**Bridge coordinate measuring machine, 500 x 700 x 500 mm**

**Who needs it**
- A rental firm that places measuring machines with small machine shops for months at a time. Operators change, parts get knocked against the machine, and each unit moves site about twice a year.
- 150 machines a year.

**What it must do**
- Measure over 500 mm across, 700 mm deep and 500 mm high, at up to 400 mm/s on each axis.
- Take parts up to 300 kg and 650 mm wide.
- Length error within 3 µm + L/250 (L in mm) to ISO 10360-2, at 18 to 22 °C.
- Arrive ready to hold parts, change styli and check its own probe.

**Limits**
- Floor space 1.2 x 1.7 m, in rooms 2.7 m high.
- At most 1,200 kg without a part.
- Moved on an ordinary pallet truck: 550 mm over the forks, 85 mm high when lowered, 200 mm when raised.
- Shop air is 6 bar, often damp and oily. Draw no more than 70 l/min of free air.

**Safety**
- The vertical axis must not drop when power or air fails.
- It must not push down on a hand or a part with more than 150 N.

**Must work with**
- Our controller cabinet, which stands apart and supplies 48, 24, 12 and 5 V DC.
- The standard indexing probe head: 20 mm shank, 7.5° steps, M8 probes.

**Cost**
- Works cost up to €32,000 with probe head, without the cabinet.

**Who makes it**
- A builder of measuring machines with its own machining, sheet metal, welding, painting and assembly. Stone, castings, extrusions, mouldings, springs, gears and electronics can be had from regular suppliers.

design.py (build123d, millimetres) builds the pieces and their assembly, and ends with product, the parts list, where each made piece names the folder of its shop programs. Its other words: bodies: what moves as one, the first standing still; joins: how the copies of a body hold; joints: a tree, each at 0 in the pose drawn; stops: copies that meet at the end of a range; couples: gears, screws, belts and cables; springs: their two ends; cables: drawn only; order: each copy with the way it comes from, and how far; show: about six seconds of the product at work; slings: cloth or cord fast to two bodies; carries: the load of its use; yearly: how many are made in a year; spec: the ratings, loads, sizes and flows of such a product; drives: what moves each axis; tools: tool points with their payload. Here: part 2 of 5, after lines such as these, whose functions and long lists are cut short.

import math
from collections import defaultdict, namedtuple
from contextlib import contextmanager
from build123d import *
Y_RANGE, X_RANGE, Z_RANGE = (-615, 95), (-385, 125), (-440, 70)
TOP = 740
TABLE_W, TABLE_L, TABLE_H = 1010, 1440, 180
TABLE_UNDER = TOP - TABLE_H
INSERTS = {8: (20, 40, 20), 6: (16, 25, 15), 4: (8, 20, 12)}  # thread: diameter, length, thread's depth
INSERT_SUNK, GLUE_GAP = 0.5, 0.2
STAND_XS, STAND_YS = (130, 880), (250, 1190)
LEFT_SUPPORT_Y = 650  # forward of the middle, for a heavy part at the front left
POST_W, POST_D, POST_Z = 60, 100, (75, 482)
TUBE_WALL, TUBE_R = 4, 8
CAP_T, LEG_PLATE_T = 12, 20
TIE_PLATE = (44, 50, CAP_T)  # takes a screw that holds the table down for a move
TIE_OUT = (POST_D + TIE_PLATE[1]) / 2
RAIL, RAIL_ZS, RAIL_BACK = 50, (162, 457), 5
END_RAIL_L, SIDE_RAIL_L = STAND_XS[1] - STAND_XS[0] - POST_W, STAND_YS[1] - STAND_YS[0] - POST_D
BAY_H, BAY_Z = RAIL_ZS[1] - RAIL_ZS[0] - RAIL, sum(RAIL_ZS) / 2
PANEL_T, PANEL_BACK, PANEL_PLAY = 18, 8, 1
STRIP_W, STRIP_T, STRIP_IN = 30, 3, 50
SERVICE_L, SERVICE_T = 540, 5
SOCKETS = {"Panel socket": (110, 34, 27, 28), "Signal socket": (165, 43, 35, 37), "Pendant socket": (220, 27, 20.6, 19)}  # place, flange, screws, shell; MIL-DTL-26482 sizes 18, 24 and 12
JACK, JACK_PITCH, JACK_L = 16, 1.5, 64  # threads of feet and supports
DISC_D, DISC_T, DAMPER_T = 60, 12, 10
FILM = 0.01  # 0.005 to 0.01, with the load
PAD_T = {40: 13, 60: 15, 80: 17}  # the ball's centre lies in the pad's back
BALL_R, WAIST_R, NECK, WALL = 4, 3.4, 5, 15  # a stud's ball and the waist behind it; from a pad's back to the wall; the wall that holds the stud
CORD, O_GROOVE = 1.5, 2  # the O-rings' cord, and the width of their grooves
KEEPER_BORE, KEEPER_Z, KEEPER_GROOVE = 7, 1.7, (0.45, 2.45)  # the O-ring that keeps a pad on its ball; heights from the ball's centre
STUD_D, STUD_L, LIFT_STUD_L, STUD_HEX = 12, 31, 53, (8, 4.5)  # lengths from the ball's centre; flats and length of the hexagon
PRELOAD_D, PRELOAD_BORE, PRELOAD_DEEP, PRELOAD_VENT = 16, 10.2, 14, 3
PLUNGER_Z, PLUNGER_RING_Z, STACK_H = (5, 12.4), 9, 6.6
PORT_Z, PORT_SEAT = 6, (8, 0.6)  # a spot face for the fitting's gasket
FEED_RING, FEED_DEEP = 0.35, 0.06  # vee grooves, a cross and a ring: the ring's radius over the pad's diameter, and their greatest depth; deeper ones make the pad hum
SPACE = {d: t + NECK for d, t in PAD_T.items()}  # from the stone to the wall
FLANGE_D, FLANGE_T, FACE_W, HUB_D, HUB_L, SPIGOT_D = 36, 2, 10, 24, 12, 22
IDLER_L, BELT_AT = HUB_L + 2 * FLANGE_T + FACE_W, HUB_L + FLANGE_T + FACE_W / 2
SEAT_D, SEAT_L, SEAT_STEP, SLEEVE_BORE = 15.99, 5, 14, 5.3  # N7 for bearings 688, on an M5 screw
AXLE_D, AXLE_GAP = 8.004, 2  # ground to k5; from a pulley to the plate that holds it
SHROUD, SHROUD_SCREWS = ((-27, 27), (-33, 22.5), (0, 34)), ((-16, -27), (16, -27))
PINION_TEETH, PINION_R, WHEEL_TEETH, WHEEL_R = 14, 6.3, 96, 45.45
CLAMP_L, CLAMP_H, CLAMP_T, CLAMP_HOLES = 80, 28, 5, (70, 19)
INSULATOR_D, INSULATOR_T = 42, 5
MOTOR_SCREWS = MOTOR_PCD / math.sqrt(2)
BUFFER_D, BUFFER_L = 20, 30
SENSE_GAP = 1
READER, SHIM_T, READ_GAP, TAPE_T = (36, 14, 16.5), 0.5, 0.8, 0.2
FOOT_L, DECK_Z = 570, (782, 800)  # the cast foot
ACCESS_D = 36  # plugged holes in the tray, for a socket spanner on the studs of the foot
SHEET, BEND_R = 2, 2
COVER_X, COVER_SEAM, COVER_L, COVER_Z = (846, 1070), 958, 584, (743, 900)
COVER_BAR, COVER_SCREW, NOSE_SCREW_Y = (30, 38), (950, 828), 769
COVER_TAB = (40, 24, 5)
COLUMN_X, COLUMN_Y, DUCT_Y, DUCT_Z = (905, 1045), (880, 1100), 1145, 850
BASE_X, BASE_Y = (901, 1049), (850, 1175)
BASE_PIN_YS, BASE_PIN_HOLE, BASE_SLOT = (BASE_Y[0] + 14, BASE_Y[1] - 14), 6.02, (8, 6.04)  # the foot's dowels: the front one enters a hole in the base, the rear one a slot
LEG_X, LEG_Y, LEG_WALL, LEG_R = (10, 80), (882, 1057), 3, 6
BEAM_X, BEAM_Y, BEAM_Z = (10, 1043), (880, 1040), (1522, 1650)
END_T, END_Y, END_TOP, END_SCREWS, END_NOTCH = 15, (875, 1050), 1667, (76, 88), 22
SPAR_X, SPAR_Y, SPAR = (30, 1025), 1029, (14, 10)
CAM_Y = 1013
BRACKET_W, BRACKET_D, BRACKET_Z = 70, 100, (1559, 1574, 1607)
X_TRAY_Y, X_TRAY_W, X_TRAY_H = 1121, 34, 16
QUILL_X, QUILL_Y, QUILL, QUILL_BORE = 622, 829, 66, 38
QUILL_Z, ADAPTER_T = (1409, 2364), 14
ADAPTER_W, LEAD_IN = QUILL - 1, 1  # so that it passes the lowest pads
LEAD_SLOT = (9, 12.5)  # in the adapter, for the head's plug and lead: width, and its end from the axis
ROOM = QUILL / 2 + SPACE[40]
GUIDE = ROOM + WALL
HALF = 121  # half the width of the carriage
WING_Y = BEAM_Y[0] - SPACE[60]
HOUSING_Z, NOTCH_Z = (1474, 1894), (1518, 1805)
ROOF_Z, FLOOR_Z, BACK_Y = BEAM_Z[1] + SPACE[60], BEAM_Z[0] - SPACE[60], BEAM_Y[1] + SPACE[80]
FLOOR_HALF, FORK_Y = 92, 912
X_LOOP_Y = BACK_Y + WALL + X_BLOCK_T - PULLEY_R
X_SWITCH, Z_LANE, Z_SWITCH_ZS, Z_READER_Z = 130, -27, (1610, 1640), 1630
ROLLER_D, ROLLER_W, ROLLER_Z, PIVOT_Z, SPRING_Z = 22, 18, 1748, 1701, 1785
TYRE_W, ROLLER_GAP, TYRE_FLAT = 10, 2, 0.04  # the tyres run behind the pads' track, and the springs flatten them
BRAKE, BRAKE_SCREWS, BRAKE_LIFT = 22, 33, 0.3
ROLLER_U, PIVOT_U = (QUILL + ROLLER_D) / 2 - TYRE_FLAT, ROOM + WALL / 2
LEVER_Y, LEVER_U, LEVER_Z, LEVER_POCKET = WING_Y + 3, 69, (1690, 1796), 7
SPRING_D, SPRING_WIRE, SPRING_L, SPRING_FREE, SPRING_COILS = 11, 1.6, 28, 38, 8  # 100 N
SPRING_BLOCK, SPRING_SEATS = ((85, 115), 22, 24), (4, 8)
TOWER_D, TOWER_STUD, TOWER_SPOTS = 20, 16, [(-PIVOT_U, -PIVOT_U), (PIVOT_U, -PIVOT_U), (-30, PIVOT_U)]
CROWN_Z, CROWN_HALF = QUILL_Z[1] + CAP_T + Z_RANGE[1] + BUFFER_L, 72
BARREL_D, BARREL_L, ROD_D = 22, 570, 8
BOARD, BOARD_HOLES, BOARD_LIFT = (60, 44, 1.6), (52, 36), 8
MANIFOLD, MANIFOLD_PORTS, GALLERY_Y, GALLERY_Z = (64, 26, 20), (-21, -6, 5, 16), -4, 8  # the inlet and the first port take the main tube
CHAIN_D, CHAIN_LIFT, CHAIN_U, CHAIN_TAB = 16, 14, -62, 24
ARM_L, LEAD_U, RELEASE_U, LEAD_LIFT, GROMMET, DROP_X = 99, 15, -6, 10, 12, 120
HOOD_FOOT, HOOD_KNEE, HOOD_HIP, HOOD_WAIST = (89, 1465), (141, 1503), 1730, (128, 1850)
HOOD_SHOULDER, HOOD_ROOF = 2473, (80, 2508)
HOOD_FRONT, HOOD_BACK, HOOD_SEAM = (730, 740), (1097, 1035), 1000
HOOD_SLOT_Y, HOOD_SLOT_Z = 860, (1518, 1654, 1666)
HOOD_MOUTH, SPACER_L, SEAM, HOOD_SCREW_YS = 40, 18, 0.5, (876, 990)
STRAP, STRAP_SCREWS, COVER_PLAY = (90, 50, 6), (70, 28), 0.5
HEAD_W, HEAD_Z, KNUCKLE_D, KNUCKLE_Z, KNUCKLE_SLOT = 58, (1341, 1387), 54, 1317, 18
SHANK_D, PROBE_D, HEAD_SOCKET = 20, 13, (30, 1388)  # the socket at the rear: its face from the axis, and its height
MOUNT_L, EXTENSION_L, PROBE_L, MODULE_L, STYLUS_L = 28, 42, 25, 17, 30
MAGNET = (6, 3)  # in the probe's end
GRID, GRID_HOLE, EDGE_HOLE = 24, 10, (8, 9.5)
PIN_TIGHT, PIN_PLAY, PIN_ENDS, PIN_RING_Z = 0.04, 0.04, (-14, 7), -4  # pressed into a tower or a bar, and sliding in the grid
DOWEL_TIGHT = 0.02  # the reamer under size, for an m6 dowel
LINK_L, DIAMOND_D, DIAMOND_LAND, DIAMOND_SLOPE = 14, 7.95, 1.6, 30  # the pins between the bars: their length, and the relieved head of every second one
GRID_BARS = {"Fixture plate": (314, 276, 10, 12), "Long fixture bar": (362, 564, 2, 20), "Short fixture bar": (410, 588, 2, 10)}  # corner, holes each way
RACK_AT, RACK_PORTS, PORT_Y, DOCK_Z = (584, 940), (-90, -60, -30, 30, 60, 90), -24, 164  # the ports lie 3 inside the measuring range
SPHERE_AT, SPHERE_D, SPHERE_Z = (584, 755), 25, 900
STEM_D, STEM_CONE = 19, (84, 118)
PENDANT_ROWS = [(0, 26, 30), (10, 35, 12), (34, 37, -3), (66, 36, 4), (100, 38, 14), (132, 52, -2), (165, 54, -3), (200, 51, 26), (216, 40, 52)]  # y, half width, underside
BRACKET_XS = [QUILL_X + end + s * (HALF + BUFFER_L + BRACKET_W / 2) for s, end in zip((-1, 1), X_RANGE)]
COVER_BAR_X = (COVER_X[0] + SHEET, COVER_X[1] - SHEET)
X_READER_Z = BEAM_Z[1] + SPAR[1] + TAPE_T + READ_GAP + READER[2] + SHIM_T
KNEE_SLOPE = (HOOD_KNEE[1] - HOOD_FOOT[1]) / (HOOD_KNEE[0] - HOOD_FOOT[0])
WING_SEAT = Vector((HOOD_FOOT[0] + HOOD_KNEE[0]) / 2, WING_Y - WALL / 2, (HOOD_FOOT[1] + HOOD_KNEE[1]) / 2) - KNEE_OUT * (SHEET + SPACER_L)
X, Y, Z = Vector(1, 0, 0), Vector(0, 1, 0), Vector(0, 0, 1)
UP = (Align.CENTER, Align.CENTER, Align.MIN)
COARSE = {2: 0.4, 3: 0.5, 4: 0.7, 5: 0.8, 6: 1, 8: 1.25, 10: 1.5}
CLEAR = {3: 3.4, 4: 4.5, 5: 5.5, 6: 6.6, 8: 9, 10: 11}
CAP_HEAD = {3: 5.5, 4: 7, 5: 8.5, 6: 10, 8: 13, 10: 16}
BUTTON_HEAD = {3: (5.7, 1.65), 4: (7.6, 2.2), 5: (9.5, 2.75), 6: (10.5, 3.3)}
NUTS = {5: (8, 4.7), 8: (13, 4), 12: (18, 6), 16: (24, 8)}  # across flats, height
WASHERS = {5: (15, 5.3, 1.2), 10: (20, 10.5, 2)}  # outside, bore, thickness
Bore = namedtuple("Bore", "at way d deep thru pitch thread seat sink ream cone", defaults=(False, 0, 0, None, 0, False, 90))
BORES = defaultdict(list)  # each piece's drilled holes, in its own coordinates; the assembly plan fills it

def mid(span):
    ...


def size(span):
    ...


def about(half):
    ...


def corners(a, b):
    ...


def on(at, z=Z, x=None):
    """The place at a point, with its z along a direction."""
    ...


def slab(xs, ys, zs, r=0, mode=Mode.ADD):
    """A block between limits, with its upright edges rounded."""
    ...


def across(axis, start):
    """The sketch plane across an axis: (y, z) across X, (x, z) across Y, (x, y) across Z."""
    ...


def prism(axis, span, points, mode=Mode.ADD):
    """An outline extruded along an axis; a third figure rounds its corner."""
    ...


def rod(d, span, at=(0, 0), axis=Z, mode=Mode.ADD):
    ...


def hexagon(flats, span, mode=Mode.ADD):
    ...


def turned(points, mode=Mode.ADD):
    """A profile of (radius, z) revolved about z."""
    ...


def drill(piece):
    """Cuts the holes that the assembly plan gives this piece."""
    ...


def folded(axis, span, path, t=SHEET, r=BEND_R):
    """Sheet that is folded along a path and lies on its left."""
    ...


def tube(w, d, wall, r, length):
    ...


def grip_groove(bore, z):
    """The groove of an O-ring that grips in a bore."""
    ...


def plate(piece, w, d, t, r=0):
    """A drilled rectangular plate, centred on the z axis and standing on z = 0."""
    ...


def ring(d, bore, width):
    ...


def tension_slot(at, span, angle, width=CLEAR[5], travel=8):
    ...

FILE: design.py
def make_cover_tab():
    return plate("Cover tab", *COVER_TAB, 3)


def make_cover_bar():
    return plate("Cover bar", size(COVER_BAR_X), *COVER_BAR)


# ======================================================================== bridge

def make_column():
    with BuildPart() as column:
        tube(size(COLUMN_X), size(COLUMN_Y), TUBE_WALL, TUBE_R, BEAM_Z[0] - DECK_Z[1] - 2 * CAP_T)
    return column.part


def make_column_base(blank=False):
    with BuildPart() as base:
        slab(about(size(BASE_X) / 2), about(size(BASE_Y) / 2), (0, CAP_T), TUBE_R)
        slab(about(52), (COLUMN_Y[0] + 20 - mid(BASE_Y), COLUMN_Y[1] - 10 - mid(BASE_Y)), (0, CAP_T), 10, Mode.SUBTRACT)
        if not blank:
            with BuildSketch() as slot:
                with Locations((0, BASE_PIN_YS[1] - mid(BASE_Y))):
                    SlotOverall(*BASE_SLOT, rotation=90)
            extrude(slot.sketch, CAP_T, dir=Z, mode=Mode.SUBTRACT)
        drill("Column base")
    return base.part


def make_column_cap():
    return plate("Column cap", size(COLUMN_X), size(COLUMN_Y), CAP_T, TUBE_R)


def duct_path():
    half = size(COLUMN_X) / 2
    toe = COLUMN_Y[1] - TUBE_R + math.sqrt(TUBE_R ** 2 - (TUBE_R - SHEET) ** 2) - DUCT_Y
    return [(half, toe), (half, 0), (-half, 0), (-half, toe)]


def make_cable_duct():
    with BuildPart() as duct:
        folded(Z, (0, BEAM_Z[0] - DUCT_Z), duct_path())
    return duct.part


def make_support_leg():
    with BuildPart() as leg:
        tube(size(LEG_X), size(LEG_Y), LEG_WALL, LEG_R, BEAM_Z[0] - CAP_T - COVER_Z[0])
        drill("Support leg")
    return leg.part


def make_support_leg_cap():
    return plate("Support leg cap", size(LEG_X), size(LEG_Y), CAP_T, LEG_R)


def make_leg_shoe():
    """Milled to suit the bore of its own tube."""
    return plate("Leg shoe", size(LEG_X) - 2 * LEG_WALL - 0.1, size(LEG_Y) - 2 * LEG_WALL - 2, WALL, 5)


def end_plate(piece, notched):
    half, top = size(END_Y) / 2, END_TOP - BEAM_Z[0]
    with BuildPart() as end:
        slab(about(half), (0, top), (0, END_T), 2)
        if notched:
            slab((-2 * half, END_NOTCH - half), (size(BEAM_Z), 2 * top), (0, END_T), 8.5, Mode.SUBTRACT)
        drill(piece)
    return end.part


def make_end_plate():
    return end_plate("End plate", False)


def make_left_end_plate():
    """Its rear corner is cut away in line with the scale."""
    return end_plate("Left end plate", True)


def make_beam_bracket():
    shelf, top = BRACKET_Z[1] - BRACKET_Z[0], BRACKET_Z[2] - BRACKET_Z[0]
    with BuildPart() as bracket:
        prism(X, about(BRACKET_W / 2), [(0, 0), (BRACKET_D, 0), (BRACKET_D, shelf), (12, shelf), (12, top), (0, top)])
        tension_slot((0, X_LOOP_Y - BEAM_Y[1]), (0, shelf), 0)
        drill("Beam bracket")
    return bracket.part


def x_tray_path():
    half = X_TRAY_W / 2
    return [(-half, X_TRAY_H), (-half, 0), (half, 0), (half, X_TRAY_H)]


def make_x_tray():
    with BuildPart() as tray:
        folded(X, about(size(BRACKET_XS) / 2 + 20), x_tray_path())
        drill("X tray")
    return tray.part


# ======================================================================== carriage

def housing_section():
    """Outline and hollow of the quill housing's extrusion, about the quill's axis."""
    wing = WING_Y - QUILL_Y
    right = [(GUIDE, -GUIDE, 3), (GUIDE, wing - WALL, 2), (HALF, wing - WALL, 1), (HALF, wing), (GUIDE, wing), (GUIDE, GUIDE, 3)]
    return right + [(-p[0], *p[1:]) for p in right[::-1]], [(ROOM, -ROOM, 3), (ROOM, ROOM, 3), (-ROOM, ROOM, 3), (-ROOM, -ROOM, 3)]


def make_quill_housing():
    height, wing = size(HOUSING_Z), WING_Y - QUILL_Y
    outline, hollow = housing_section()
    notch = [z - HOUSING_Z[0] for z in NOTCH_Z]
    with BuildPart() as housing:
        prism(Z, (0, height), outline)
        prism(Z, (0, height), hollow, Mode.SUBTRACT)
        slab(about(HALF), (wing, GUIDE), notch, mode=Mode.SUBTRACT)  # the beam and the roller levers pass here
        for s in (-1, 1):
            u, z = WING_SEAT.X, WING_SEAT.Z - HOUSING_Z[0]
            prism(Y, (wing - WALL, wing), [(s * (u - z / KNEE_SLOPE), 0), (s * HALF, 0), (s * HALF, z + (HALF - u) * KNEE_SLOPE)], Mode.SUBTRACT)
            rod(ROLLER_D + 4, (wing - 22, wing), (s * ROLLER_U, ROLLER_Z - HOUSING_Z[0]), Y, Mode.SUBTRACT)
        drill("Quill housing")
    return housing.part


def forked(half, fork, deep, ear=()):
    """A plate of the carriage that reaches from the housing's wings to the back plate."""
    right = [(fork, deep, 9), (fork, 0), (half, 0), *ear, (half, BACK_Y - WING_Y)]
    prism(Z, (0, WALL), right + [(-p[0], *p[1:]) for p in right[::-1]])


def make_carriage_roof():
    tip, (front, back) = X_SWITCH + 7, [CAM_Y - WING_Y + s for s in about(9)]
    with BuildPart() as roof:
        forked(HALF, ROOM, 22, [(HALF, front, 6), (tip, front, 4), (tip, back, 4), (HALF, back, 6)])  # the ears hold the limit switches
        slab(about(25), (SPAR_Y - WING_Y - 10, SPAR_Y - WING_Y + 10), (0, X_READER_Z - ROOF_Z), 6, Mode.SUBTRACT)
        drill("Carriage roof")
    return roof.part


def make_carriage_floor():
    with BuildPart() as floor:
        forked(FLOOR_HALF, GUIDE + 4, FORK_Y - WING_Y)
        drill("Carriage floor")
    return floor.part


def make_carriage_back():
    height, cut = ROOF_Z - FLOOR_Z + 2 * WALL, HALF - FLOOR_HALF
    with BuildPart() as back:
        prism(Z, (0, WALL), [(-FLOOR_HALF, 0), (FLOOR_HALF, 0), (HALF, cut), (HALF, height), (-HALF, height), (-HALF, cut)])
        drill("Carriage back")
    return back.part


def make_chain_arm():
    return plate("Chain arm", 60, ARM_L, STRIP_T, 4)


def lever(inner):
    """A roller's lever about its pivot; x points away from the quill. The pivot is below the roller, so that driving down on an obstacle eases the grip."""
    edge, low, top, reach = LEVER_U - PIVOT_U, LEVER_Z[0] - PIVOT_Z, LEVER_Z[1] - PIVOT_Z, inner - PIVOT_U
    prism(Z, (0, WALL), [(edge, low, 8), (edge, top, 3), (-edge, top, 3), (reach, ROLLER_Z - PIVOT_Z + 20, 10), (reach, ROLLER_Z - PIVOT_Z - 20, 10), (-edge, low, 8)])


def make_drive_lever():
    with BuildPart() as arm:
        lever(ROLLER_U - 25)
        rod(41, (0, LEVER_POCKET), (ROLLER_U - PIVOT_U, ROLLER_Z - PIVOT_Z), mode=Mode.SUBTRACT)
        drill("Drive lever")
    return arm.part


def make_idler_lever():
    with BuildPart() as arm:
        lever(ROLLER_U - 10)
        drill("Idler lever")
    return arm.part


def make_spring_block():
    return plate("Spring block", size(SPRING_BLOCK[0]), SPRING_BLOCK[2], SPRING_BLOCK[1])


def make_roller_spring():
    return ring(SPRING_D, SPRING_D - 2 * SPRING_WIRE, SPRING_L)


def make_drive_roller():
    with BuildPart() as roller:
        r = ROLLER_D / 2
        turned([(4, 0), (r, 0), (r, TYRE_W), (r - 1, TYRE_W), (r - 1, ROLLER_W), (4, ROLLER_W)])
        drill("Drive roller")
    return roller.part


def make_idler_roller():
    return ring(ROLLER_D, 13, TYRE_W)


def make_idler_roller_hub():
    return ring(12.96, 8, TYRE_W)


def make_quill_clamp():
    """A brake on the counterbalance's rod, spring-applied and air-released. Its shoe presses the rod against its own bush, so the quill's pads feel nothing."""
    half = BRAKE / 2
    with BuildPart() as clamp:
        slab(about(half), about(BRAKE_SCREWS / 2 + 4.5), (0, STRIP_T), 3)
        slab(about(half), about(half), (STRIP_T, BRAKE), 2)
        rod(18, (-42, 1 - half), (0, half + 1), X)
        rod(ROD_D + 0.06, (0, BRAKE), mode=Mode.SUBTRACT)
        rod(7.04, (-24 - BRAKE_LIFT, 0), (0, half + 1), X, Mode.SUBTRACT)
        drill("Quill clamp")
    return clamp.part


def make_clamp_shoe():
    with BuildPart() as shoe:
        rod(7, (-24 - BRAKE_LIFT, -ROD_D / 2 - BRAKE_LIFT), (0, BRAKE / 2 + 1), X)
    return shoe.part


def make_balance_regulator():
    with BuildPart() as regulator:
        slab(about(17), about(28), (0, 3))
        slab(about(17), about(17), (3, 40), 3)
        turned([(0, 40), (15, 40), (8, 58), (8, 62), (12, 62), (12, 76), (0, 76)])
        drill("Balance regulator")
    return regulator.part


def make_clamp_valve():
    with BuildPart() as valve:
        slab(about(7.5), about(26), (0, 3))
        slab(about(7.5), about(16), (3, 18))
        slab(about(7), (-14, 8), (18, 42), 2)
        drill("Clamp valve")
    return valve.part


def make_tower_post():
    with BuildPart() as post:
        r, top = TOWER_D / 2, CROWN_Z - HOUSING_Z[1]
        turned([(0, -TOWER_STUD), (3.2, -TOWER_STUD), (4, 0.8 - TOWER_STUD), (4, -3), (3.1, -3), (3.1, 0), (r, 0), (r, top), (0, top)])  # M8, with a relief at the shoulder
        drill("Tower post")
    return post.part


def make_tower_plate():
    return plate("Tower plate", 2 * CROWN_HALF, 2 * CROWN_HALF, CAP_T, 12)


def make_quill_cap():
    return plate("Quill cap", 2 * PIVOT_U + BUFFER_D, QUILL, CAP_T, 5)


def make_head_adapter():
    wide, end = LEAD_SLOT
    with BuildPart() as adapter:
        slab(about(ADAPTER_W / 2), about(ADAPTER_W / 2), (0, ADAPTER_T), 1.5)
        tension_slot((0, end + wide / 2 + ADAPTER_W / 2), (0, ADAPTER_T), 90, wide, ADAPTER_W)
        chamfer(adapter.faces().sort_by(Axis.Z)[0].edges(), LEAD_IN)
        drill("Head adapter")
    return adapter.part


def make_balance_barrel():
    with BuildPart() as barrel:
        turned([(ROD_D / 2 + 0.05, CAP_T), (8, CAP_T), (8, 0), (BARREL_D / 2, 0), (BARREL_D / 2, -BARREL_L), (2, -BARREL_L), (2, 5 - BARREL_L), (10, 5 - BARREL_L), (10, -10), (ROD_D / 2 + 0.05, -10)])
    return barrel.part


def make_balance_piston():
    """Hangs from the tower plate between two nuts; the air comes down its hollow rod."""
    top, end, r = QUILL_Z[1] + Z_RANGE[0] - 20 - CROWN_Z, CAP_T + 5, ROD_D / 2
    with BuildPart() as piston:
        turned([(0, end), (r, end), (r, top), (9.95, top), (9.95, top - 20), (0, top - 20)])
        rod(3, (top + 2, end), mode=Mode.SUBTRACT)
        rod(2, about(ROD_D), (0, top + 4), X, Mode.SUBTRACT)
        drill("Balance piston")
    return piston.part


# ---- Hood: origin under the quill's axis, at the height of its floor

def hood_outline():
    low = HOOD_FOOT[1]
    return [(u, z - low) for u, z in (HOOD_FOOT, HOOD_KNEE, (HOOD_KNEE[0], HOOD_HIP), HOOD_WAIST, (HOOD_WAIST[0], HOOD_SHOULDER), HOOD_ROOF)]


def hood_edge(ys, shift=0):
    """The front or the back of the hood, upward, moved along y by shift."""
    low, (y0, y1) = HOOD_FOOT[1], [y - QUILL_Y + shift for y in ys]
    knee = -shift * math.tan(math.atan2(ys[1] - ys[0], HOOD_WAIST[1] - HOOD_HIP) / 2)
    return [(y0, 0), (y0, HOOD_HIP - low + knee), (y1, HOOD_WAIST[1] - low + knee), (y1, HOOD_ROOF[1] - low)]


def hood_silhouette():
    right = [(*p, BEND_R + SHEET) for p in hood_outline()]
    prism(Y, about(TABLE_L), right + [(-u, z, r) for u, z, r in right[::-1]], Mode.INTERSECT)


def hood_path(side):
    path = [(0, 0), *hood_outline(), (0, HOOD_ROOF[1] - HOOD_FOOT[1])]
    return path if side > 0 else [(-u, z) for u, z in path[::-1]]


def hood_wrap(side):
    folded(Y, (HOOD_FRONT[0] - QUILL_Y, HOOD_BACK[0] - QUILL_Y), hood_path(side))


def hood_side(piece, side):
    front, seam, slot, back = hood_edge(HOOD_FRONT, SHEET), HOOD_SEAM - QUILL_Y, HOOD_SLOT_Y - QUILL_Y, HOOD_BACK[0] - SHEET - SEAM - QUILL_Y
    low, high = [z - HOOD_FOOT[1] for z in HOOD_SLOT_Z[:2]]
    with BuildPart() as sheet:
        hood_wrap(side)
        prism(X, about(HOOD_KNEE[0] + 1), [*front, (seam, front[-1][1]), (seam, high), (slot, high, 2), (slot, low, 2), (back, low), (back, 0)], Mode.INTERSECT)
        slab(about(HOOD_MOUTH), (-HOOD_MOUTH, TABLE_L), (0, SHEET), 3, Mode.SUBTRACT)
        drill(piece)
    return sheet.part


def make_left_hood_side():
    return hood_side("Left hood side", -1)


def make_right_hood_side():
    return hood_side("Right hood side", 1)


def hood_quarter(piece, side):
    back, seam, low = hood_edge(HOOD_BACK, -SHEET), HOOD_SEAM + SEAM - QUILL_Y, HOOD_SLOT_Z[2] - HOOD_FOOT[1]
    with BuildPart() as sheet:
        hood_wrap(side)
        prism(X, about(HOOD_KNEE[0] + 1), [(seam, low), (back[0][0], low), *back[1:], (seam, back[-1][1])], Mode.INTERSECT)
        drill(piece)
    return sheet.part


def make_left_hood_quarter():
    return hood_quarter("Left hood quarter", -1)


def make_right_hood_quarter():
    return hood_quarter("Right hood quarter", 1)


def make_hood_strap():
    return plate("Hood strap", *STRAP, 5)


def make_hood_face():
    with BuildPart() as face:
        folded(X, about(HOOD_KNEE[0] + 1), hood_edge(HOOD_FRONT)[::-1])
        hood_silhouette()
    return face.part


def make_hood_back():
    path, tongue, relief = hood_edge(HOOD_BACK), HOOD_MOUTH - SEAM, BEND_R + 2 * SHEET
    back = path[0][0]
    with BuildPart() as sheet:
        folded(X, about(HOOD_KNEE[0] + 1), path)
        hood_silhouette()
        slab(about(tongue + SHEET), (back - SHEET, back), (0, relief), mode=Mode.SUBTRACT)
        folded(X, about(tongue), [(HOOD_MOUTH, 0), (back, 0), (back, relief)])  # closes the slot behind the quill
        prism(Y, (back - SHEET, back), [(u, z - HOOD_FOOT[1], 5) for u, z in ((-86, 1678), (60, 1678), (60, 1720), (-86, 1720))], Mode.SUBTRACT)  # chain arm and loom
        drill("Hood back")
    return sheet.part


# ======================================================================== probing system; the head's origin is the middle of its knuckle

def make_head_body():
    low, high, face = [z - KNUCKLE_Z for z in (*HEAD_Z, QUILL_Z[0] - ADAPTER_T)]
    with BuildPart() as body:
        with BuildSketch(Plane.XY.offset(low)) as plan:
            Rectangle(HEAD_W, HEAD_W)
            chamfer(plan.vertices(), 12)
        extrude(amount=high - low)
        turned([(0, low), (24, low), (35, low + 12), (35, high - 9), (26, high), (0, high)], Mode.INTERSECT)
        rod(52, (high, face))
        rod(SHANK_D, (face, face + ADAPTER_T - 1))
        rod(6.05, (-SHANK_D, 2 - SHANK_D / 2), (0, face + ADAPTER_T / 2), Y, Mode.SUBTRACT)  # the set screw's tip locks and clocks it here
        rod(12, (20, HEAD_SOCKET[0]), (0, HEAD_SOCKET[1] - KNUCKLE_Z), Y)  # socket
        rod(8, (HEAD_SOCKET[0] - 6, HEAD_SOCKET[0]), (0, HEAD_SOCKET[1] - KNUCKLE_Z), Y, Mode.SUBTRACT)
        rod(5, (-HEAD_W / 2 - 1, 0), (0, mid((low, high))), Y)  # lamp
        rod(30.2, (low, low + 10), mode=Mode.SUBTRACT)
    return body.part


def make_head_plug():
    """Angled; its tail reaches up into the adapter's slot, where the lead leaves toward the quill's bore"""
    with BuildPart() as plug:
        rod(8, (-5, 0), axis=Y)
        rod(12, (0, 7), axis=Y)
        slab(about(4), (0, 7), (0, 16), 1)
    return plug.part


def make_head_swivel():
    low = HEAD_Z[0] - KNUCKLE_Z
    with BuildPart() as swivel:
        Sphere(KNUCKLE_D / 2)
        slab(about(KNUCKLE_D), about(KNUCKLE_D), (low - 0.2, KNUCKLE_D), mode=Mode.SUBTRACT)
        rod(46, (15, low - 0.2))
        rod(30, (low - 0.2, low + 9.8))
        rod(44.4, about(KNUCKLE_SLOT / 2), axis=X, mode=Mode.SUBTRACT)
        prism(X, about(KNUCKLE_SLOT / 2), [(-12, -30), (30, -30), (30, 17), (-12, 5)], Mode.SUBTRACT)
    return swivel.part


def make_head_knuckle():
    with BuildPart() as knuckle:
        rod(44, about(KNUCKLE_SLOT / 2 - 0.1), axis=X)
        rod(PROBE_D + 1, (-MOUNT_L, 0))
        rod(8, (-MOUNT_L, 7 - MOUNT_L), mode=Mode.SUBTRACT)
    return knuckle.part


def make_probe_extension():
    with BuildPart() as bar:
        rod(PROBE_D, (-EXTENSION_L, 0))
        rod(8, (0, 5))
        rod(8, (-EXTENSION_L, 7 - EXTENSION_L), mode=Mode.SUBTRACT)
    return bar.part


def make_touch_probe():
    """Its flat end holds a module by a magnet; the three balls that seat it are left undrawn"""
    r = PROBE_D / 2 + 0.1
    with BuildPart() as probe:
        turned([(0, 5), (4, 5), (4, 0), (r, 0), (r, -18), (r - 1, -18), (r - 1, -20), (r, -20), (r, -PROBE_L), (0, -PROBE_L)])
        rod(MAGNET[0] + 0.05, (-PROBE_L, MAGNET[1] - PROBE_L), mode=Mode.SUBTRACT)
    return probe.part


def make_probe_magnet():
    with BuildPart() as magnet:
        rod(MAGNET[0], (0, MAGNET[1]))
    return magnet.part


def module_body():
    """The rack holds it by its neck, and strips it off the probe."""
    r = PROBE_D / 2
    turned([(0, 0), (r, 0), (r, -5), (4.5, -5), (4.5, -8.2), (r, -8.2), (r, -13), (1.5, -MODULE_L), (0, -MODULE_L)])


def make_stylus_holder():
    """The module that the probe carries."""
    with BuildPart() as module:
        module_body()
        rod(2, (-MODULE_L, 5 - MODULE_L), mode=Mode.SUBTRACT)
    return module.part


def make_stylus():
    with BuildPart() as stylus:
        turned([(0, 3), (1, 3), (1, 0), (1.5, 0), (1.5, -4), (0.75, -8), (0.75, -STYLUS_L), (0, -STYLUS_L)])
        with Locations((0, 0, -STYLUS_L)):
            Sphere(1.5)
    return stylus.part


def make_stylus_rack():
    """The lids that the probe pushes back over the ports are left undrawn"""
    low, top = DOCK_Z - 12, DOCK_Z + 4
    with BuildPart() as rack:
        turned([(0, -14), (4, -14), (4, 0), (24, 0), (24, 26), (13, 34), (7, 70), (6, low), (0, low)])
        slab(about(116), (PORT_Y - 10, 8), (low, top), 4)
        for x in RACK_PORTS:
            slab((x - 11, x + 11), (PORT_Y - 10, PORT_Y + 12), (low, DOCK_Z - 8), mode=Mode.SUBTRACT)
            for wide, span in ((9.4, (DOCK_Z - 8, DOCK_Z - 5)), (PROBE_D + 1, (DOCK_Z - 5, top))):  # a module slides in by its neck
                slab((x - wide / 2, x + wide / 2), (PORT_Y - 20, PORT_Y + wide / 2), span, 4.5, Mode.SUBTRACT)
    return rack.part


def parked_stylus(length, star=0):
    with BuildPart() as module:
        module_body()
        turned([(0, -MODULE_L), (1.5, -MODULE_L), (1, -22), (1, -length), (0, -length)])
        for axis in (X, Y) if star else ():
            rod(1.2, about(star), (0, -length), axis)
        with Locations((0, 0, -length)):
            Sphere(2)
            if star:
                with PolarLocations(star, 4):
                    Sphere(1)
    return module.part


def make_short_stylus_module():
    return parked_stylus(44, star=14)


def make_long_stylus_module():
    return parked_stylus(78)


def make_sphere_stem():
    top, r = SPHERE_Z - TOP + INSERT_SUNK - SPHERE_D / 2 + 1, STEM_D / 2
    with BuildPart() as stem:
        turned([(0, -14), (3.2, -14), (4, -13.2), (4, -3), (3.1, -3), (3.1, 0), (r, 0), (r, STEM_CONE[0]), (4.5, STEM_CONE[1]), (4, top), (0, top)])  # M8, with a relief at the shoulder
        drill("Sphere stem")
    return stem.part


def make_reference_sphere():
    with BuildPart() as ball:
        Sphere(SPHERE_D / 2)
        slab(about(SPHERE_D), about(SPHERE_D), (-SPHERE_D, 1 - SPHERE_D / 2), mode=Mode.SUBTRACT)
    return ball.part


def make_stylus_case():
    return plate("Stylus case", 10, 36, 6, 2)


# ---- Modular fixture

def grid_bar(piece, nx, ny):
    with BuildPart() as bar:
        slab((0, nx * GRID), (0, ny * GRID), (0, GRID))
        drill(piece)
    return bar.part


def make_fixture_plate():
    return grid_bar("Fixture plate", *GRID_BARS["Fixture plate"][2:])


def make_long_fixture_bar():
    return grid_bar("Long fixture bar", *GRID_BARS["Long fixture bar"][2:])


def make_short_fixture_bar():
    return grid_bar("Short fixture bar", *GRID_BARS["Short fixture bar"][2:])


def make_fixture_tower():
    """Lies on its side: x runs from the front to the vee, y is the height."""
    with BuildPart() as tower:
        prism(Z, (0, GRID), [(0, 0), (2 * GRID, 0), (2 * GRID, GRID), (GRID, 2 * GRID, 7), (2 * GRID, 3 * GRID), (2 * GRID, 4 * GRID), (0, 4 * GRID)])
        drill("Fixture tower")
    return tower.part


def make_step_pin():
    """Stays in its tower, and slides into any hole of the grid, where its O-ring grips with some 15 N."""
    a, b, (low, high) = (GRID_HOLE - PIN_PLAY) / 2, (EDGE_HOLE[0] + PIN_TIGHT) / 2, PIN_ENDS
    with BuildPart() as pin:
        turned([(0, low), (a - 0.5, low), (a, low + 0.5), (a, 0), (b, 0), (b, high - 0.5), (b - 0.5, high), (0, high)])
        grip_groove(GRID_HOLE, PIN_RING_Z)
    return pin.part


def diamond_flats(side):
    """The two flats on one side of the diamond pin's head, run out beyond its lands."""
    slope, reach = math.tan(math.radians(DIAMOND_SLOPE)), EDGE_HOLE[0] / 2 + 1
    return [(side * x, side * (DIAMOND_LAND / 2 + (DIAMOND_D / 2 - abs(x)) * slope)) for x in (-reach, 0, reach)]


def make_diamond_pin(blank=False):
    """Its round shank is pressed in. Its head bears on two lands along x only, so that its hole may lie 0.07 off along y."""
    a, b, neck = (EDGE_HOLE[0] - DOWEL_TIGHT + PIN_TIGHT) / 2, DIAMOND_D / 2, LINK_L / 2
    with BuildPart() as pin:
        turned([(0, 0), (a - 0.5, 0), (a, 0.5), (a, neck - 0.5), (b, neck), (b, LINK_L - 0.5), (b - 0.5, LINK_L), (0, LINK_L)])
        for side in () if blank else (-1, 1):
            flats = diamond_flats(side)
            prism(Z, (neck, LINK_L), flats + [(x, side * DIAMOND_D) for x, _ in flats[::-2]], Mode.SUBTRACT)
    return pin.part


# ---- Joystick pendant; the origin is under the middle of its near end

def keypad_plan():
    right = [(29, 9, 9), (30, 106, 8), (46, 132, 8), (44, 208, 11)]
    return right + [(-x, y, r) for x, y, r in right[::-1]]


def pendant_slope(lift):
    return [(0, 50 + lift), (120, 58 + lift), (216, 80 + lift)]


def make_pendant_case():
    with BuildPart() as case:
        for y, half, under in PENDANT_ROWS:
            with BuildSketch(across(Y, y)):
                with Locations((0, under + 60)):
                    RectangleRounded(2 * half, 120, 0.6 * half)
        loft()
        prism(X, about(60), [*pendant_slope(0), (216, 0), (0, 0)], Mode.INTERSECT)
    return case.part


def make_pendant_keypad():
    with BuildPart() as keypad:
        prism(Z, (0, 90), keypad_plan())
        prism(X, about(60), pendant_slope(0) + pendant_slope(1.5)[::-1], Mode.INTERSECT)
    return keypad.part


def make_joystick():
    with BuildPart() as stick:
        turned([(0, 0), (23, 0), (23, 3), (17, 5), (16, 9), (11, 11), (10, 16), (8, 18), (12, 26), (15, 44), (13, 54), (8, 57), (0, 57)])
    return stick.part


def make_speed_knob():
    with BuildPart() as knob:
        turned([(0, 0), (8, 0), (8, 2), (5, 3), (4, 14), (0, 14)])
    return knob.part


def make_stop_button():
    with BuildPart() as button:
        turned([(0, 0), (6, 0), (6, 4), (10, 4), (10, 8), (6, 10), (0, 10)])
    return button.part


# ======================================================================== standard parts

def shank(d, length):
    turned([(0, 0), (d / 2, 0), (d / 2, 0.12 * d - length), (0.38 * d, -length), (0, -length)])


def make_cap_screw(d, length):
    with BuildPart() as screw:
        shank(d, length)
        r = CAP_HEAD[d] / 2
        turned([(0, 0), (r, 0), (r, 0.9 * d), (r - 0.1 * d, d), (0, d)])
        hexagon(0.8 * d, (0.45 * d, d), Mode.SUBTRACT)
    return screw.part


def make_button_screw(d, length):
    across_head, high = BUTTON_HEAD[d]
    r = across_head / 2
    with BuildPart() as screw:
        shank(d, length)
        with BuildSketch(Plane.XZ):
            with BuildLine():
                Polyline((0.42 * r, high), (0, high), (0, 0), (r, 0), (r, 0.15 * high))
                RadiusArc((r, 0.15 * high), (0.42 * r, high), -1.2 * r)
            make_face()
        revolve(axis=Axis.Z)
        hexagon(0.6 * d, (0.4 * high, high), Mode.SUBTRACT)
    return screw.part


def make_countersunk_screw(d, length):
    with BuildPart() as screw:
        shank(d, length)
        turned([(0, 0), (1.12 * d, 0), (d / 2, -0.62 * d), (0, -0.62 * d)])
        hexagon(0.6 * d, (-0.4 * d, 0), Mode.SUBTRACT)
    return screw.part


def make_set_screw(d, length):
    with BuildPart() as screw:
        shank(d, length)
        hexagon(d / 2, (-0.5 * d, 0), Mode.SUBTRACT)
    return screw.part


def make_wood_screw(d, length):
    with BuildPart() as screw:
        turned([(0, 0), (d, 0), (d / 2, -d / 2), (d / 2, 1.2 * d - length), (0.15, -length), (0, -length)])
    return screw.part


def make_nut(d):
    flats, high = NUTS[d]
    with BuildPart() as nut:
        hexagon(flats, (0, high))
        bevel = 0.06 * flats
        turned([(d / 2, 0), (flats / 2, 0), (0.6 * flats, 1.3 * bevel), (0.6 * flats, high - 1.3 * bevel), (flats / 2, high), (d / 2, high)], Mode.INTERSECT)
    return nut.part


def make_washer(d):
    return ring(*WASHERS[d])


def make_grommet(d, wall):
    r = d / 2
    with BuildPart() as bush:
        turned([(r - 2.5, 2), (r + 1.5, 2), (r + 2, 0), (r, 0), (r, -wall), (r + 0.8, -wall), (r - 0.5, -wall - 2), (r - 2.5, -wall - 2)])
    return bush.part


def make_blanking_plug():
    r = ACCESS_D / 2
    with BuildPart() as plug:
        turned([(0, 2), (r + 1.5, 2), (r + 2, 0), (r, 0), (r, -SHEET), (r + 0.8, -SHEET), (r, -SHEET - 1), (r - 2.5, -SHEET - 1), (r - 2.5, 0), (0, 0)])
    return plug.part


def make_o_ring(bore):
    with BuildPart() as cord:
        Torus((bore + CORD) / 2, CORD / 2)
    return cord.part


def make_dowel(d, length):
    with BuildPart() as pin:
        Cylinder(d / 2, length, align=UP)
        chamfer(pin.edges().filter_by(GeomType.CIRCLE), 0.6)
    return pin.part


# ======================================================================== assembly plan: places each copy, in order, and gives the pieces their holes

Copy = namedtuple("Copy", "piece place body")
COPIES, ORDER, JOINS, STONES, HARDWARE, FITTINGS = {}, [], [], {}, {}, {}
OPEN = [ORDER]  # the lists of steps that are being written, innermost last
SCREWS = {"cap": ("Cap screw", "ISO4762"), "button": ("Button screw", "ISO7380"), "sunk": ("Countersunk screw", "ISO10642"), "set": ("Set screw", "ISO4026")}
STACKS = {40: "Disc springs", 60: "Paired disc springs", 80: "Fourfold disc springs"}
LINE_ENDS = {"rear lift": -X, "rear outer": -Z, "leg": X, "left roof": X, "lower front quill": -X}  # the last pad of each air line, and the way its mouth points


def approach(way, far):
    return {"path": [list(move) for move in way]} if isinstance(way, list) else {"from": list(way), "travel": far}


def put(piece, place, body, way=Z, far=200, together=False):
    """Adds a copy, as a step of its own or together with the last one."""
    name = f"{piece}-{sum(c.piece == piece for c in COPIES.values()) + 1}"
    COPIES[name] = Copy(piece, place, body)
    if together:
        OPEN[-1][-1]["put"].append(name)
    elif isinstance(way, str):
        OPEN[-1].append({"put": [name], "in_place": way})
    else:
        OPEN[-1].append({"put": [name], **approach(way, far)} if OPEN[-1] else {"put": [name]})
    return name


@contextmanager
def group(name, way=Z, far=400):
    """What is put inside is built aside, and then comes in as one."""
    OPEN.append([])
    yield OPEN[-1]
    ORDER.append({"group": name, "steps": OPEN.pop()})
    OPEN[-1].append({"put": ["@" + name], **approach(way, far)} if OPEN[-1] else {"put": ["@" + name]})


def join(a, b, how):
    JOINS.append([a, b, how])

def spot(copy, *at):
    return (COPIES[copy].place * Pos(*at)).position


def hole(piece, at, way, d, deep, **more):
    bore = Bore(tuple(round(v, 8) + 0 for v in at), tuple(round(v, 10) + 0 for v in way), d, round(deep, 2), **more)
    if all(math.dist(bore.at, b.at) > 0.01 or bore.way != b.way for b in BORES[piece]):
        BORES[piece].append(bore)


def bore(copy, at, way, d, deep, **more):
    """A hole in a copy's piece, given in the machine's coordinates."""
    frame = Plane(COPIES[copy].place)
    start = frame.to_local_coords(Vector(at))
    hole(COPIES[copy].piece, start, frame.to_local_coords(Vector(at) + way) - start, d, deep, **more)


def tap(copy, at, way, d, reach, thru=0, pitch=None):
    """A thread for a screw that goes in by reach. Stone takes a bonded insert."""
    pitch = pitch or COARSE[d]
    if copy in STONES:
        across_insert, length, _ = INSERTS[d]
        bore(copy, at, way, across_insert + GLUE_GAP, length + INSERT_SUNK, thru=True)
        OPEN.append(STONES[copy])
        join(put(f"Insert M{d}", on(Vector(at) + way * INSERT_SUNK, -way), COPIES[copy].body, -way, 60), copy, "glue")
        OPEN.pop()
    elif thru:
        bore(copy, at, way, d, thru, thru=True, pitch=pitch, thread=thru)
    else:
        thread = math.ceil(reach + 1.5 * pitch)
        bore(copy, at, way, d, thread + math.ceil(2.5 * pitch), pitch=pitch, thread=thread)


def screw(kind, d, length):
    name = f"{SCREWS[kind][0]} M{d}x{length}"
    HARDWARE[name] = f"{SCREWS[kind][1]} M{d}x{length}"
    return name


def fasten(kind, d, length, spots, way, grips, into=None, thru=0, seat=0, body=None, washers=False, play=0):
    """Screws that pass through grips, [(copy, thickness), ...], into a thread. A grip without a copy has its hole already."""
    body = body or COPIES[into or grips[-1][0]].body
    bearing, wide = (seat - WASHERS[d][2], WASHERS[d][0]) if washers else (seat, CAP_HEAD[d])
    for k, at in enumerate(map(Vector, spots if washers else [])):
        put(f"Washer M{d}", on(at + way * seat, -way), body, -way, seat + 10, k > 0)
    for k, at in enumerate(map(Vector, spots)):
        put(screw(kind, d, length), on(at + way * bearing, -way), body, -way, length + 10, k > 0)
        depth = 0
        for copy, thickness in grips:
            head = {} if depth else {"sink": round(2.24 * d, 2)} if kind == "sunk" else {"seat": (wide + 1 + (d > 6), seat)} if seat else {}
            if copy:
                bore(copy, at + way * depth, way, CLEAR[d] + play, thickness, thru=True, **head)
            depth += thickness
        if into:
            tap(into, at + way * depth, way, d, length + bearing - depth, thru)


def nut(d, at, way, body, together=False):
    return put(f"Nut M{d}" if d < 8 else f"Lock nut M{d}", on(at, way), body, way, 40, together)


def grub(hub, at, way, d, length, radius, tip):
    """A set screw in a hub of that radius, down to the tip's radius."""
    put(screw("set", d, length), on(at + way * (tip + length), way), COPIES[hub].body, way, 40)
    tap(hub, at + way * radius, -way, d, length, thru=radius - tip)


def grip_ring(holder, z):
    """An O-ring, stretched into its groove."""
    place = COPIES[holder].place * Pos(0, 0, z)
    return put("Grip ring", place, COPIES[holder].body, Plane(place).z_dir * math.copysign(1, z), 20)


def air_bearing(name, d, face, out, wall, port, way, stud="Ball stud", reach=SPACE[40] + WALL, start=None, seat=None):
    """A pad on the stone at face. It snaps onto a ball stud or a sprung plunger in the wall behind it, and then stays on in any position."""
    # Studs and preload screws go in as they are set; the fitter backs them off until the stone is between the pads
    face, body, sprung = Vector(face), COPIES[wall].body, stud in ("Preload screw", "Spring cartridge")
    base = face + out * FILM
    ball, back = base + out * PAD_T[d], reach + PAD_T[d] - PAD_T[40]
    if sprung:
        with group(f"{name} spring", out, 70):
            put(stud, on(ball, out), body)
            put(STACKS[d], on(ball + out * PLUNGER_Z[1], out), body, -out, 30)
            with group(f"{name} plunger", -out, 30):
                holder = put("Plunger", on(ball, out), body)
                grip_ring(holder, PLUNGER_RING_Z)
    else:
        holder = put(stud, on(ball, out), body, out, 70)
    thread, lead = PRELOAD_D if sprung else STUD_D, seat[1] if seat else 0
    if stud != "Spring cartridge":
        nut(thread, face + out * back, out, body)
    through = back + lead - (start or SPACE[d])
    bore(wall, face + out * (back + lead), -out, thread, through, thru=True, pitch=1, thread=through, seat=seat)
    with group(f"{name} pad", [out * -10, way * 450]):
        pad = put(f"Air pad {d}", on(base, out, port), body)
        join(put("Orifice", on(spot(pad, 0, 0, FEED_DEEP), out), body, -out, 10), pad, "glue")
        join(put("Keeper ring", on(ball + out * KEEPER_Z, out), body, out, 10), holder, "snap")
        mouth = on(base + out * PORT_Z + port * (d / 2 - PORT_SEAT[1]), port, LINE_ENDS.get(name, out.cross(port)))
        FITTINGS[name] = put("Elbow fitting" if name in LINE_ENDS else "Tee fitting", mouth, body, port, 20)


def read_head(back, toward, along, wall, length=20, grip=WALL, way=None):
    shim, head = [put(piece, on(Vector(back) + toward * lift, toward, along), COPIES[wall].body, way or toward, 450 if way else 40) for piece, lift in (("Reader shim", 0), ("Read head", SHIM_T))]
    fasten("cap", 3, length, [Vector(back) - toward * grip + along * s for s in about(12)], toward, [(wall, grip), (shim, SHIM_T)], head)


def limit_switch(stone, out, cam_h, wall, space):
    """An inductive switch that looks at a cam on the stone."""
    stone, body = Vector(stone), COPIES[wall].body
    put("Limit switch", on(stone + out * (cam_h + SENSE_GAP), out), body, out, 50)
    nut(8, stone + out * (space + WALL), out, body)
    tap(wall, stone + out * (space + WALL), -out, 8, WALL, WALL, 1)


def buffer(at, way, on_copy):
    tap(on_copy, at, -way, 5, 8)
    return put("Buffer", on(at, way), COPIES[on_copy].body, way, 30)


def flange(pulley, z):
    place = COPIES[pulley].place * Pos(0, 0, z)
    join(put("Pulley flange", place, COPIES[pulley].body, Plane(place).z_dir, 20), pulley, "glue")  # retaining compound


def pulley_guard(at, way, belt_way, wall, thru=0):
    guard = put("Pulley guard", on(at, way, belt_way), COPIES[wall].body, way, 60)
    fasten("cap", 4, 40, [spot(guard, x, y, SHROUD[2][1]) for x, y in SHROUD_SCREWS], -way, [(guard, SHROUD[2][1])], wall, thru)


def pulley_unit(name, hub_end, foot, up, turning, fixed, way, wheel=False):
    """An idler pulley on two bearings and a sleeve. The sleeve's collar stands at foot and points up."""
    with group(name, way, 80):
        pulley = put("Idler pulley", hub_end, turning)
        flange(pulley, IDLER_L - FLANGE_T)
        if wheel:
            large = put("Reduction wheel", hub_end * Pos(0, 0, HUB_L - 11), turning, -Z, 40)
            join(large, pulley, "glue")  # retaining compound
            grub(large, spot(large, 0, 0, 7.5), X, 4, 6, 18, HUB_D / 2)
            bore(large, spot(large, WHEEL_R, 0, 7.5), -X, CLEAR[4], 7, thru=True)  # the set screw goes in through the rim
        # A tube through the empty seat backs the first inner ring while the sleeve is pressed in. A flat punch then presses both rings of the second
        # bearing at once, against collar and pulley, so that no force passes the balls
        for height, side in ((AXLE_GAP, -up), (AXLE_GAP + IDLER_L - SEAT_L, up)):
            join(put("Bearing 688 outer", on(foot + up * height, up), turning, side, 30), pulley, "press")
            race = put("Bearing 688 inner", on(foot + up * height, up), fixed, together=True)
            if side != up:
                axle = put("Axle sleeve", on(foot, up), fixed, side, 40)
            join(race, axle, "press")
    return pulley


def motor(piece, face, way, wall, grip, length, turning, insulated=False, slotted=False):
    """A servo that comes from behind a wall, located by its pilot. Gives its shaft."""
    face, body, grips = Vector(face), COPIES[wall].body, [(None if slotted else wall, grip)]
    place = on(face - way * INSULATOR_T * insulated, way)
    if insulated:
        grips.append((put("Motor insulator", place, body, -way, 20), INSULATOR_T))
    case = put(piece, place, body, -way, 60)
    shaft = put(f"{piece} shaft", place, turning, together=True)
    spots = [spot(case, a, b, sum(t for _, t in grips)) for a, b in corners(MOTOR_SCREWS, MOTOR_SCREWS)]
    fasten("button" if slotted else "sunk", 4, length, spots, -way, grips, case)
    return shaft


def spacer(piece, at, way, into, d, male):
    tap(into, at, -way, d, male)
    put(piece, on(at, way), COPIES[into].body, way, 20)


def grommet(at, out, wall, thickness, d=GROMMET):
    bore(wall, at, -out, d, thickness, thru=True)
    join(put(f"Grommet {d}x{thickness}", on(at, out), COPIES[wall].body, out, 15), wall, "snap")


def access_hole(at, out, wall):
    bore(wall, at, -out, ACCESS_D, SHEET, thru=True)
    join(put("Blanking plug", on(at, out), COPIES[wall].body, out, 15), wall, "snap")


def cable_clamp(at, deck):
    clamp = put("Cable clamp", on(at), COPIES[deck].body, Z, 20)
    fasten("cap", 4, 10, [spot(clamp, -12, 0, STRIP_T)], -Z, [(clamp, STRIP_T)], deck, CAP_T)


def junction_board(at, deck):
    spots = [Vector(at) + (a, b, 0) for a, b in corners(*BOARD_HOLES)]
    for s in spots:
        spacer("Board spacer", s, Z, deck, 3, 6)
    board = put("Junction board", on(Vector(at) + Z * BOARD_LIFT), COPIES[deck].body, Z, 40)
    fasten("cap", 3, 6, [s + Z * (BOARD_LIFT + BOARD[2]) for s in spots], -Z, [(board, BOARD[2])])


def manifold(at, inlet_way, deck):
    body, (length, _, high) = COPIES[deck].body, MANIFOLD
    block = put("Manifold", on(at, Z, inlet_way), body, Z, 40)
    fasten("cap", 4, 30, [spot(block, x, 8, high) for x in about(18)], -Z, [(block, high)], deck)
    hole("Manifold", (length / 2, GALLERY_Y, GALLERY_Z), -X, 10, length - 8, pitch=1, thread=8)
    put("Main fitting", on(spot(block, length / 2, GALLERY_Y, GALLERY_Z), inlet_way), body, inlet_way, 15)
    for k, x in enumerate(MANIFOLD_PORTS):
        d, pitch, thread = (5, 0.8, 6) if k else (10, 1, 8)
        hole("Manifold", (x, GALLERY_Y, high), -Z, d, high - GALLERY_Z, pitch=pitch, thread=thread)
        put("Straight fitting" if k else "Main fitting", on(spot(block, x, GALLERY_Y, high)), body, Z, 15, k > 0)


def chain_bracket(at, way, along, wall, grip, thru=0):
    link = put("Chain bracket", on(at, way, along), COPIES[wall].body, way, 30)
    tab = Vector(at) + along * CHAIN_TAB
    if thru:
        fasten("button", 5, 16, [tab + way * STRIP_T], -way, [(link, STRIP_T)], wall, thru)
    else:
        fasten("button", 5, 12, [tab + way * STRIP_T], -way, [(link, STRIP_T), (wall, grip)])
        nut(5, tab - way * grip, -way, COPIES[wall].body)


def belt_clamp(face, out, along, length, grips, into, thru=0):
    cap = put("Clamp cap", on(face, out, along), COPIES[into].body, out, 30)
    fasten("cap", 4, length, [spot(cap, a, b, CLAMP_T) for a, b in corners(*CLAMP_HOLES)], -out, [(cap, CLAMP_T), *grips], into, thru)
    return cap


def build_stand():
    legs, rails, caps, middle = {}, {}, [], mid(STAND_YS)
    end_ys = [y + s * (POST_D / 2 - RAIL / 2 - RAIL_BACK) for y, s in zip(STAND_YS, (1, -1))]
    end_ys = [2 * y - e for y, e in zip(STAND_YS, end_ys)]
    for piece, along in (("End rail", END_RAIL_L / 2), ("Side rail", LEFT_SUPPORT_Y - STAND_YS[0] - POST_D / 2)):
        hole(piece, (RAIL / 2, 0, along), -X, 18, TUBE_WALL, thru=True)  # vent; the left support passes it
    hole("Tie plate", (0, 0, 0), Z, CLEAR[8], TIE_PLATE[2], thru=True)
    for x, way in zip(STAND_XS, (-X, X)):
        with group(f"stand side at {x}", way, 200):
            legs[x, STAND_YS[0]] = put("Stand leg", on((x, STAND_YS[0], POST_Z[0])), "frame")
            sides = [put("Side rail", on((x, STAND_YS[0] + POST_D / 2, z), Y, vent), "frame", Y) for z, vent in zip(RAIL_ZS, (-Z, Z))]
            legs[x, STAND_YS[1]] = put("Stand leg", on((x, STAND_YS[1], POST_Z[0])), "frame", Y)
            for y in STAND_YS:
                for side in sides:
                    join(side, legs[x, y], "weld")
                for z, way_in in ((POST_Z[0] - LEG_PLATE_T, -Z), (POST_Z[1], Z)):
                    caps.append(put("Leg plate", on((x, y, z)), "frame", way_in, 40))
                    join(caps[-1], legs[x, y], "weld")
                out = Y if y > middle else -Y
                join(put("Tie plate", on(Vector(x, y, POST_Z[1]) + out * TIE_OUT), "frame", out, 40), caps[-1], "weld")
        rails[x] = sides
        if x == STAND_XS[0]:
            for y in end_ys:
                rails[y] = [put("End rail", on((x + POST_W / 2, y, z), X, vent), "frame", X) for z, vent in zip(RAIL_ZS, (-Z, Z))]
    for y, leg_y in zip(end_ys, STAND_YS):
        for end in rails[y]:
            for x in STAND_XS:
                join(end, legs[x, leg_y], "weld")
    join(put("Leg plate", on((STAND_XS[0], LEFT_SUPPORT_Y, POST_Z[1])), "frame"), rails[STAND_XS[0]][1], "weld")
    hole("Leg plate", (0, 0, LEG_PLATE_T), -Z, JACK, LEG_PLATE_T, thru=True, pitch=JACK_PITCH, thread=LEG_PLATE_T)

    bays = [("End panel", Vector(mid(STAND_XS), STAND_YS[0] - POST_D / 2, BAY_Z), Y, END_RAIL_L, end_ys[0]),
            ("End panel", Vector(mid(STAND_XS), STAND_YS[1] + POST_D / 2, BAY_Z), -Y, END_RAIL_L, end_ys[1]),
            ("Side panel", Vector(STAND_XS[0] - POST_W / 2, middle, BAY_Z), X, SIDE_RAIL_L, STAND_XS[0])]
    strips = defaultdict(list)
    for _, face, inward, length, key in bays:
        for s in about(length / 2 - STRIP_IN):
            strips[key].append(put("Panel strip", on(face + inward * (PANEL_BACK + PANEL_T) + Z.cross(inward) * s, inward, Z.cross(inward)), "frame", -inward, 60))
            for bar in rails[key]:
                join(strips[key][-1], bar, "weld")
    service = put("Service plate", on((STAND_XS[1], middle, BAY_Z), X), "frame", X, 60)
    for bar in rails[STAND_XS[1]]:
        join(service, bar, "weld")

    for x, y in legs:
        with group(f"foot at {x} {y}", -Z, 60):
            put("Levelling foot", on((x, y, 0)), "frame")
            put("Jack nut", on((x, y, POST_Z[0] - LEG_PLATE_T), -Z), "frame", Z, 80)
    for piece, face, inward, _, key in bays:
        panel = put(piece, on(face + inward * PANEL_BACK, inward, Z.cross(inward)), "frame", -inward, 60)
        for k, at in enumerate(spot(strip, 0, z, STRIP_T) for strip in strips[key] for z in about(BAY_H / 2 - 40)):
            put("Wood screw", on(at, inward), "frame", inward, 150, k > 0)
            bore(strips[key][k // 2], at, -inward, 4, STRIP_T, thru=True, sink=7)
            bore(panel, at - inward * STRIP_T, -inward, 2.5, 14)

    for piece, x, z, screws, d in (("Air unit", -110, 40, corners(200, 32), 5), ("Pressure switch", 50, 40, [(-21, 0), (21, 0)], 4),
                                   *[(name, x, 0, corners(pitch, pitch), 3) for name, (x, _, pitch, _) in SOCKETS.items()]):
        unit = put(piece, on(spot(service, x, z, SERVICE_T), X), "frame", X, 60)
        fasten("cap", d, 8, [spot(unit, a, b, STRIP_T) for a, b in screws], -X, [(unit, STRIP_T)], service, SERVICE_T)
        if piece in SOCKETS:
            bore(service, spot(unit, 0, 0, 0), -X, SOCKETS[piece][3] + 0.5, SERVICE_T, thru=True)
        if piece == "Pressure switch":
            grommet(spot(unit, 0, 45, 0), X, service, SERVICE_T)

    # Three supports carry the stone
    hole("Support screw", (DISC_D / 2, 0, DISC_T / 2), -X, 6, 15)  # for a tommy bar
    supports = [(STAND_XS[0], LEFT_SUPPORT_Y), *[(STAND_XS[1], y) for y in STAND_YS]]
    for x, y in supports + [(STAND_XS[0], y) for y in STAND_YS]:
        top = TABLE_UNDER - (DAMPER_T if (x, y) in supports else 1)
        with group(f"support at {x} {y}", Z, 60):
            jack = put("Support screw", on((x, y, top - DISC_T)), "frame")
            put("Jack nut", on((x, y, POST_Z[1] + LEG_PLATE_T)), "frame", -Z, 50)
        if (x, y) in supports:
            join(put("Damping pad", on((x, y, top)), "frame"), jack, "glue")
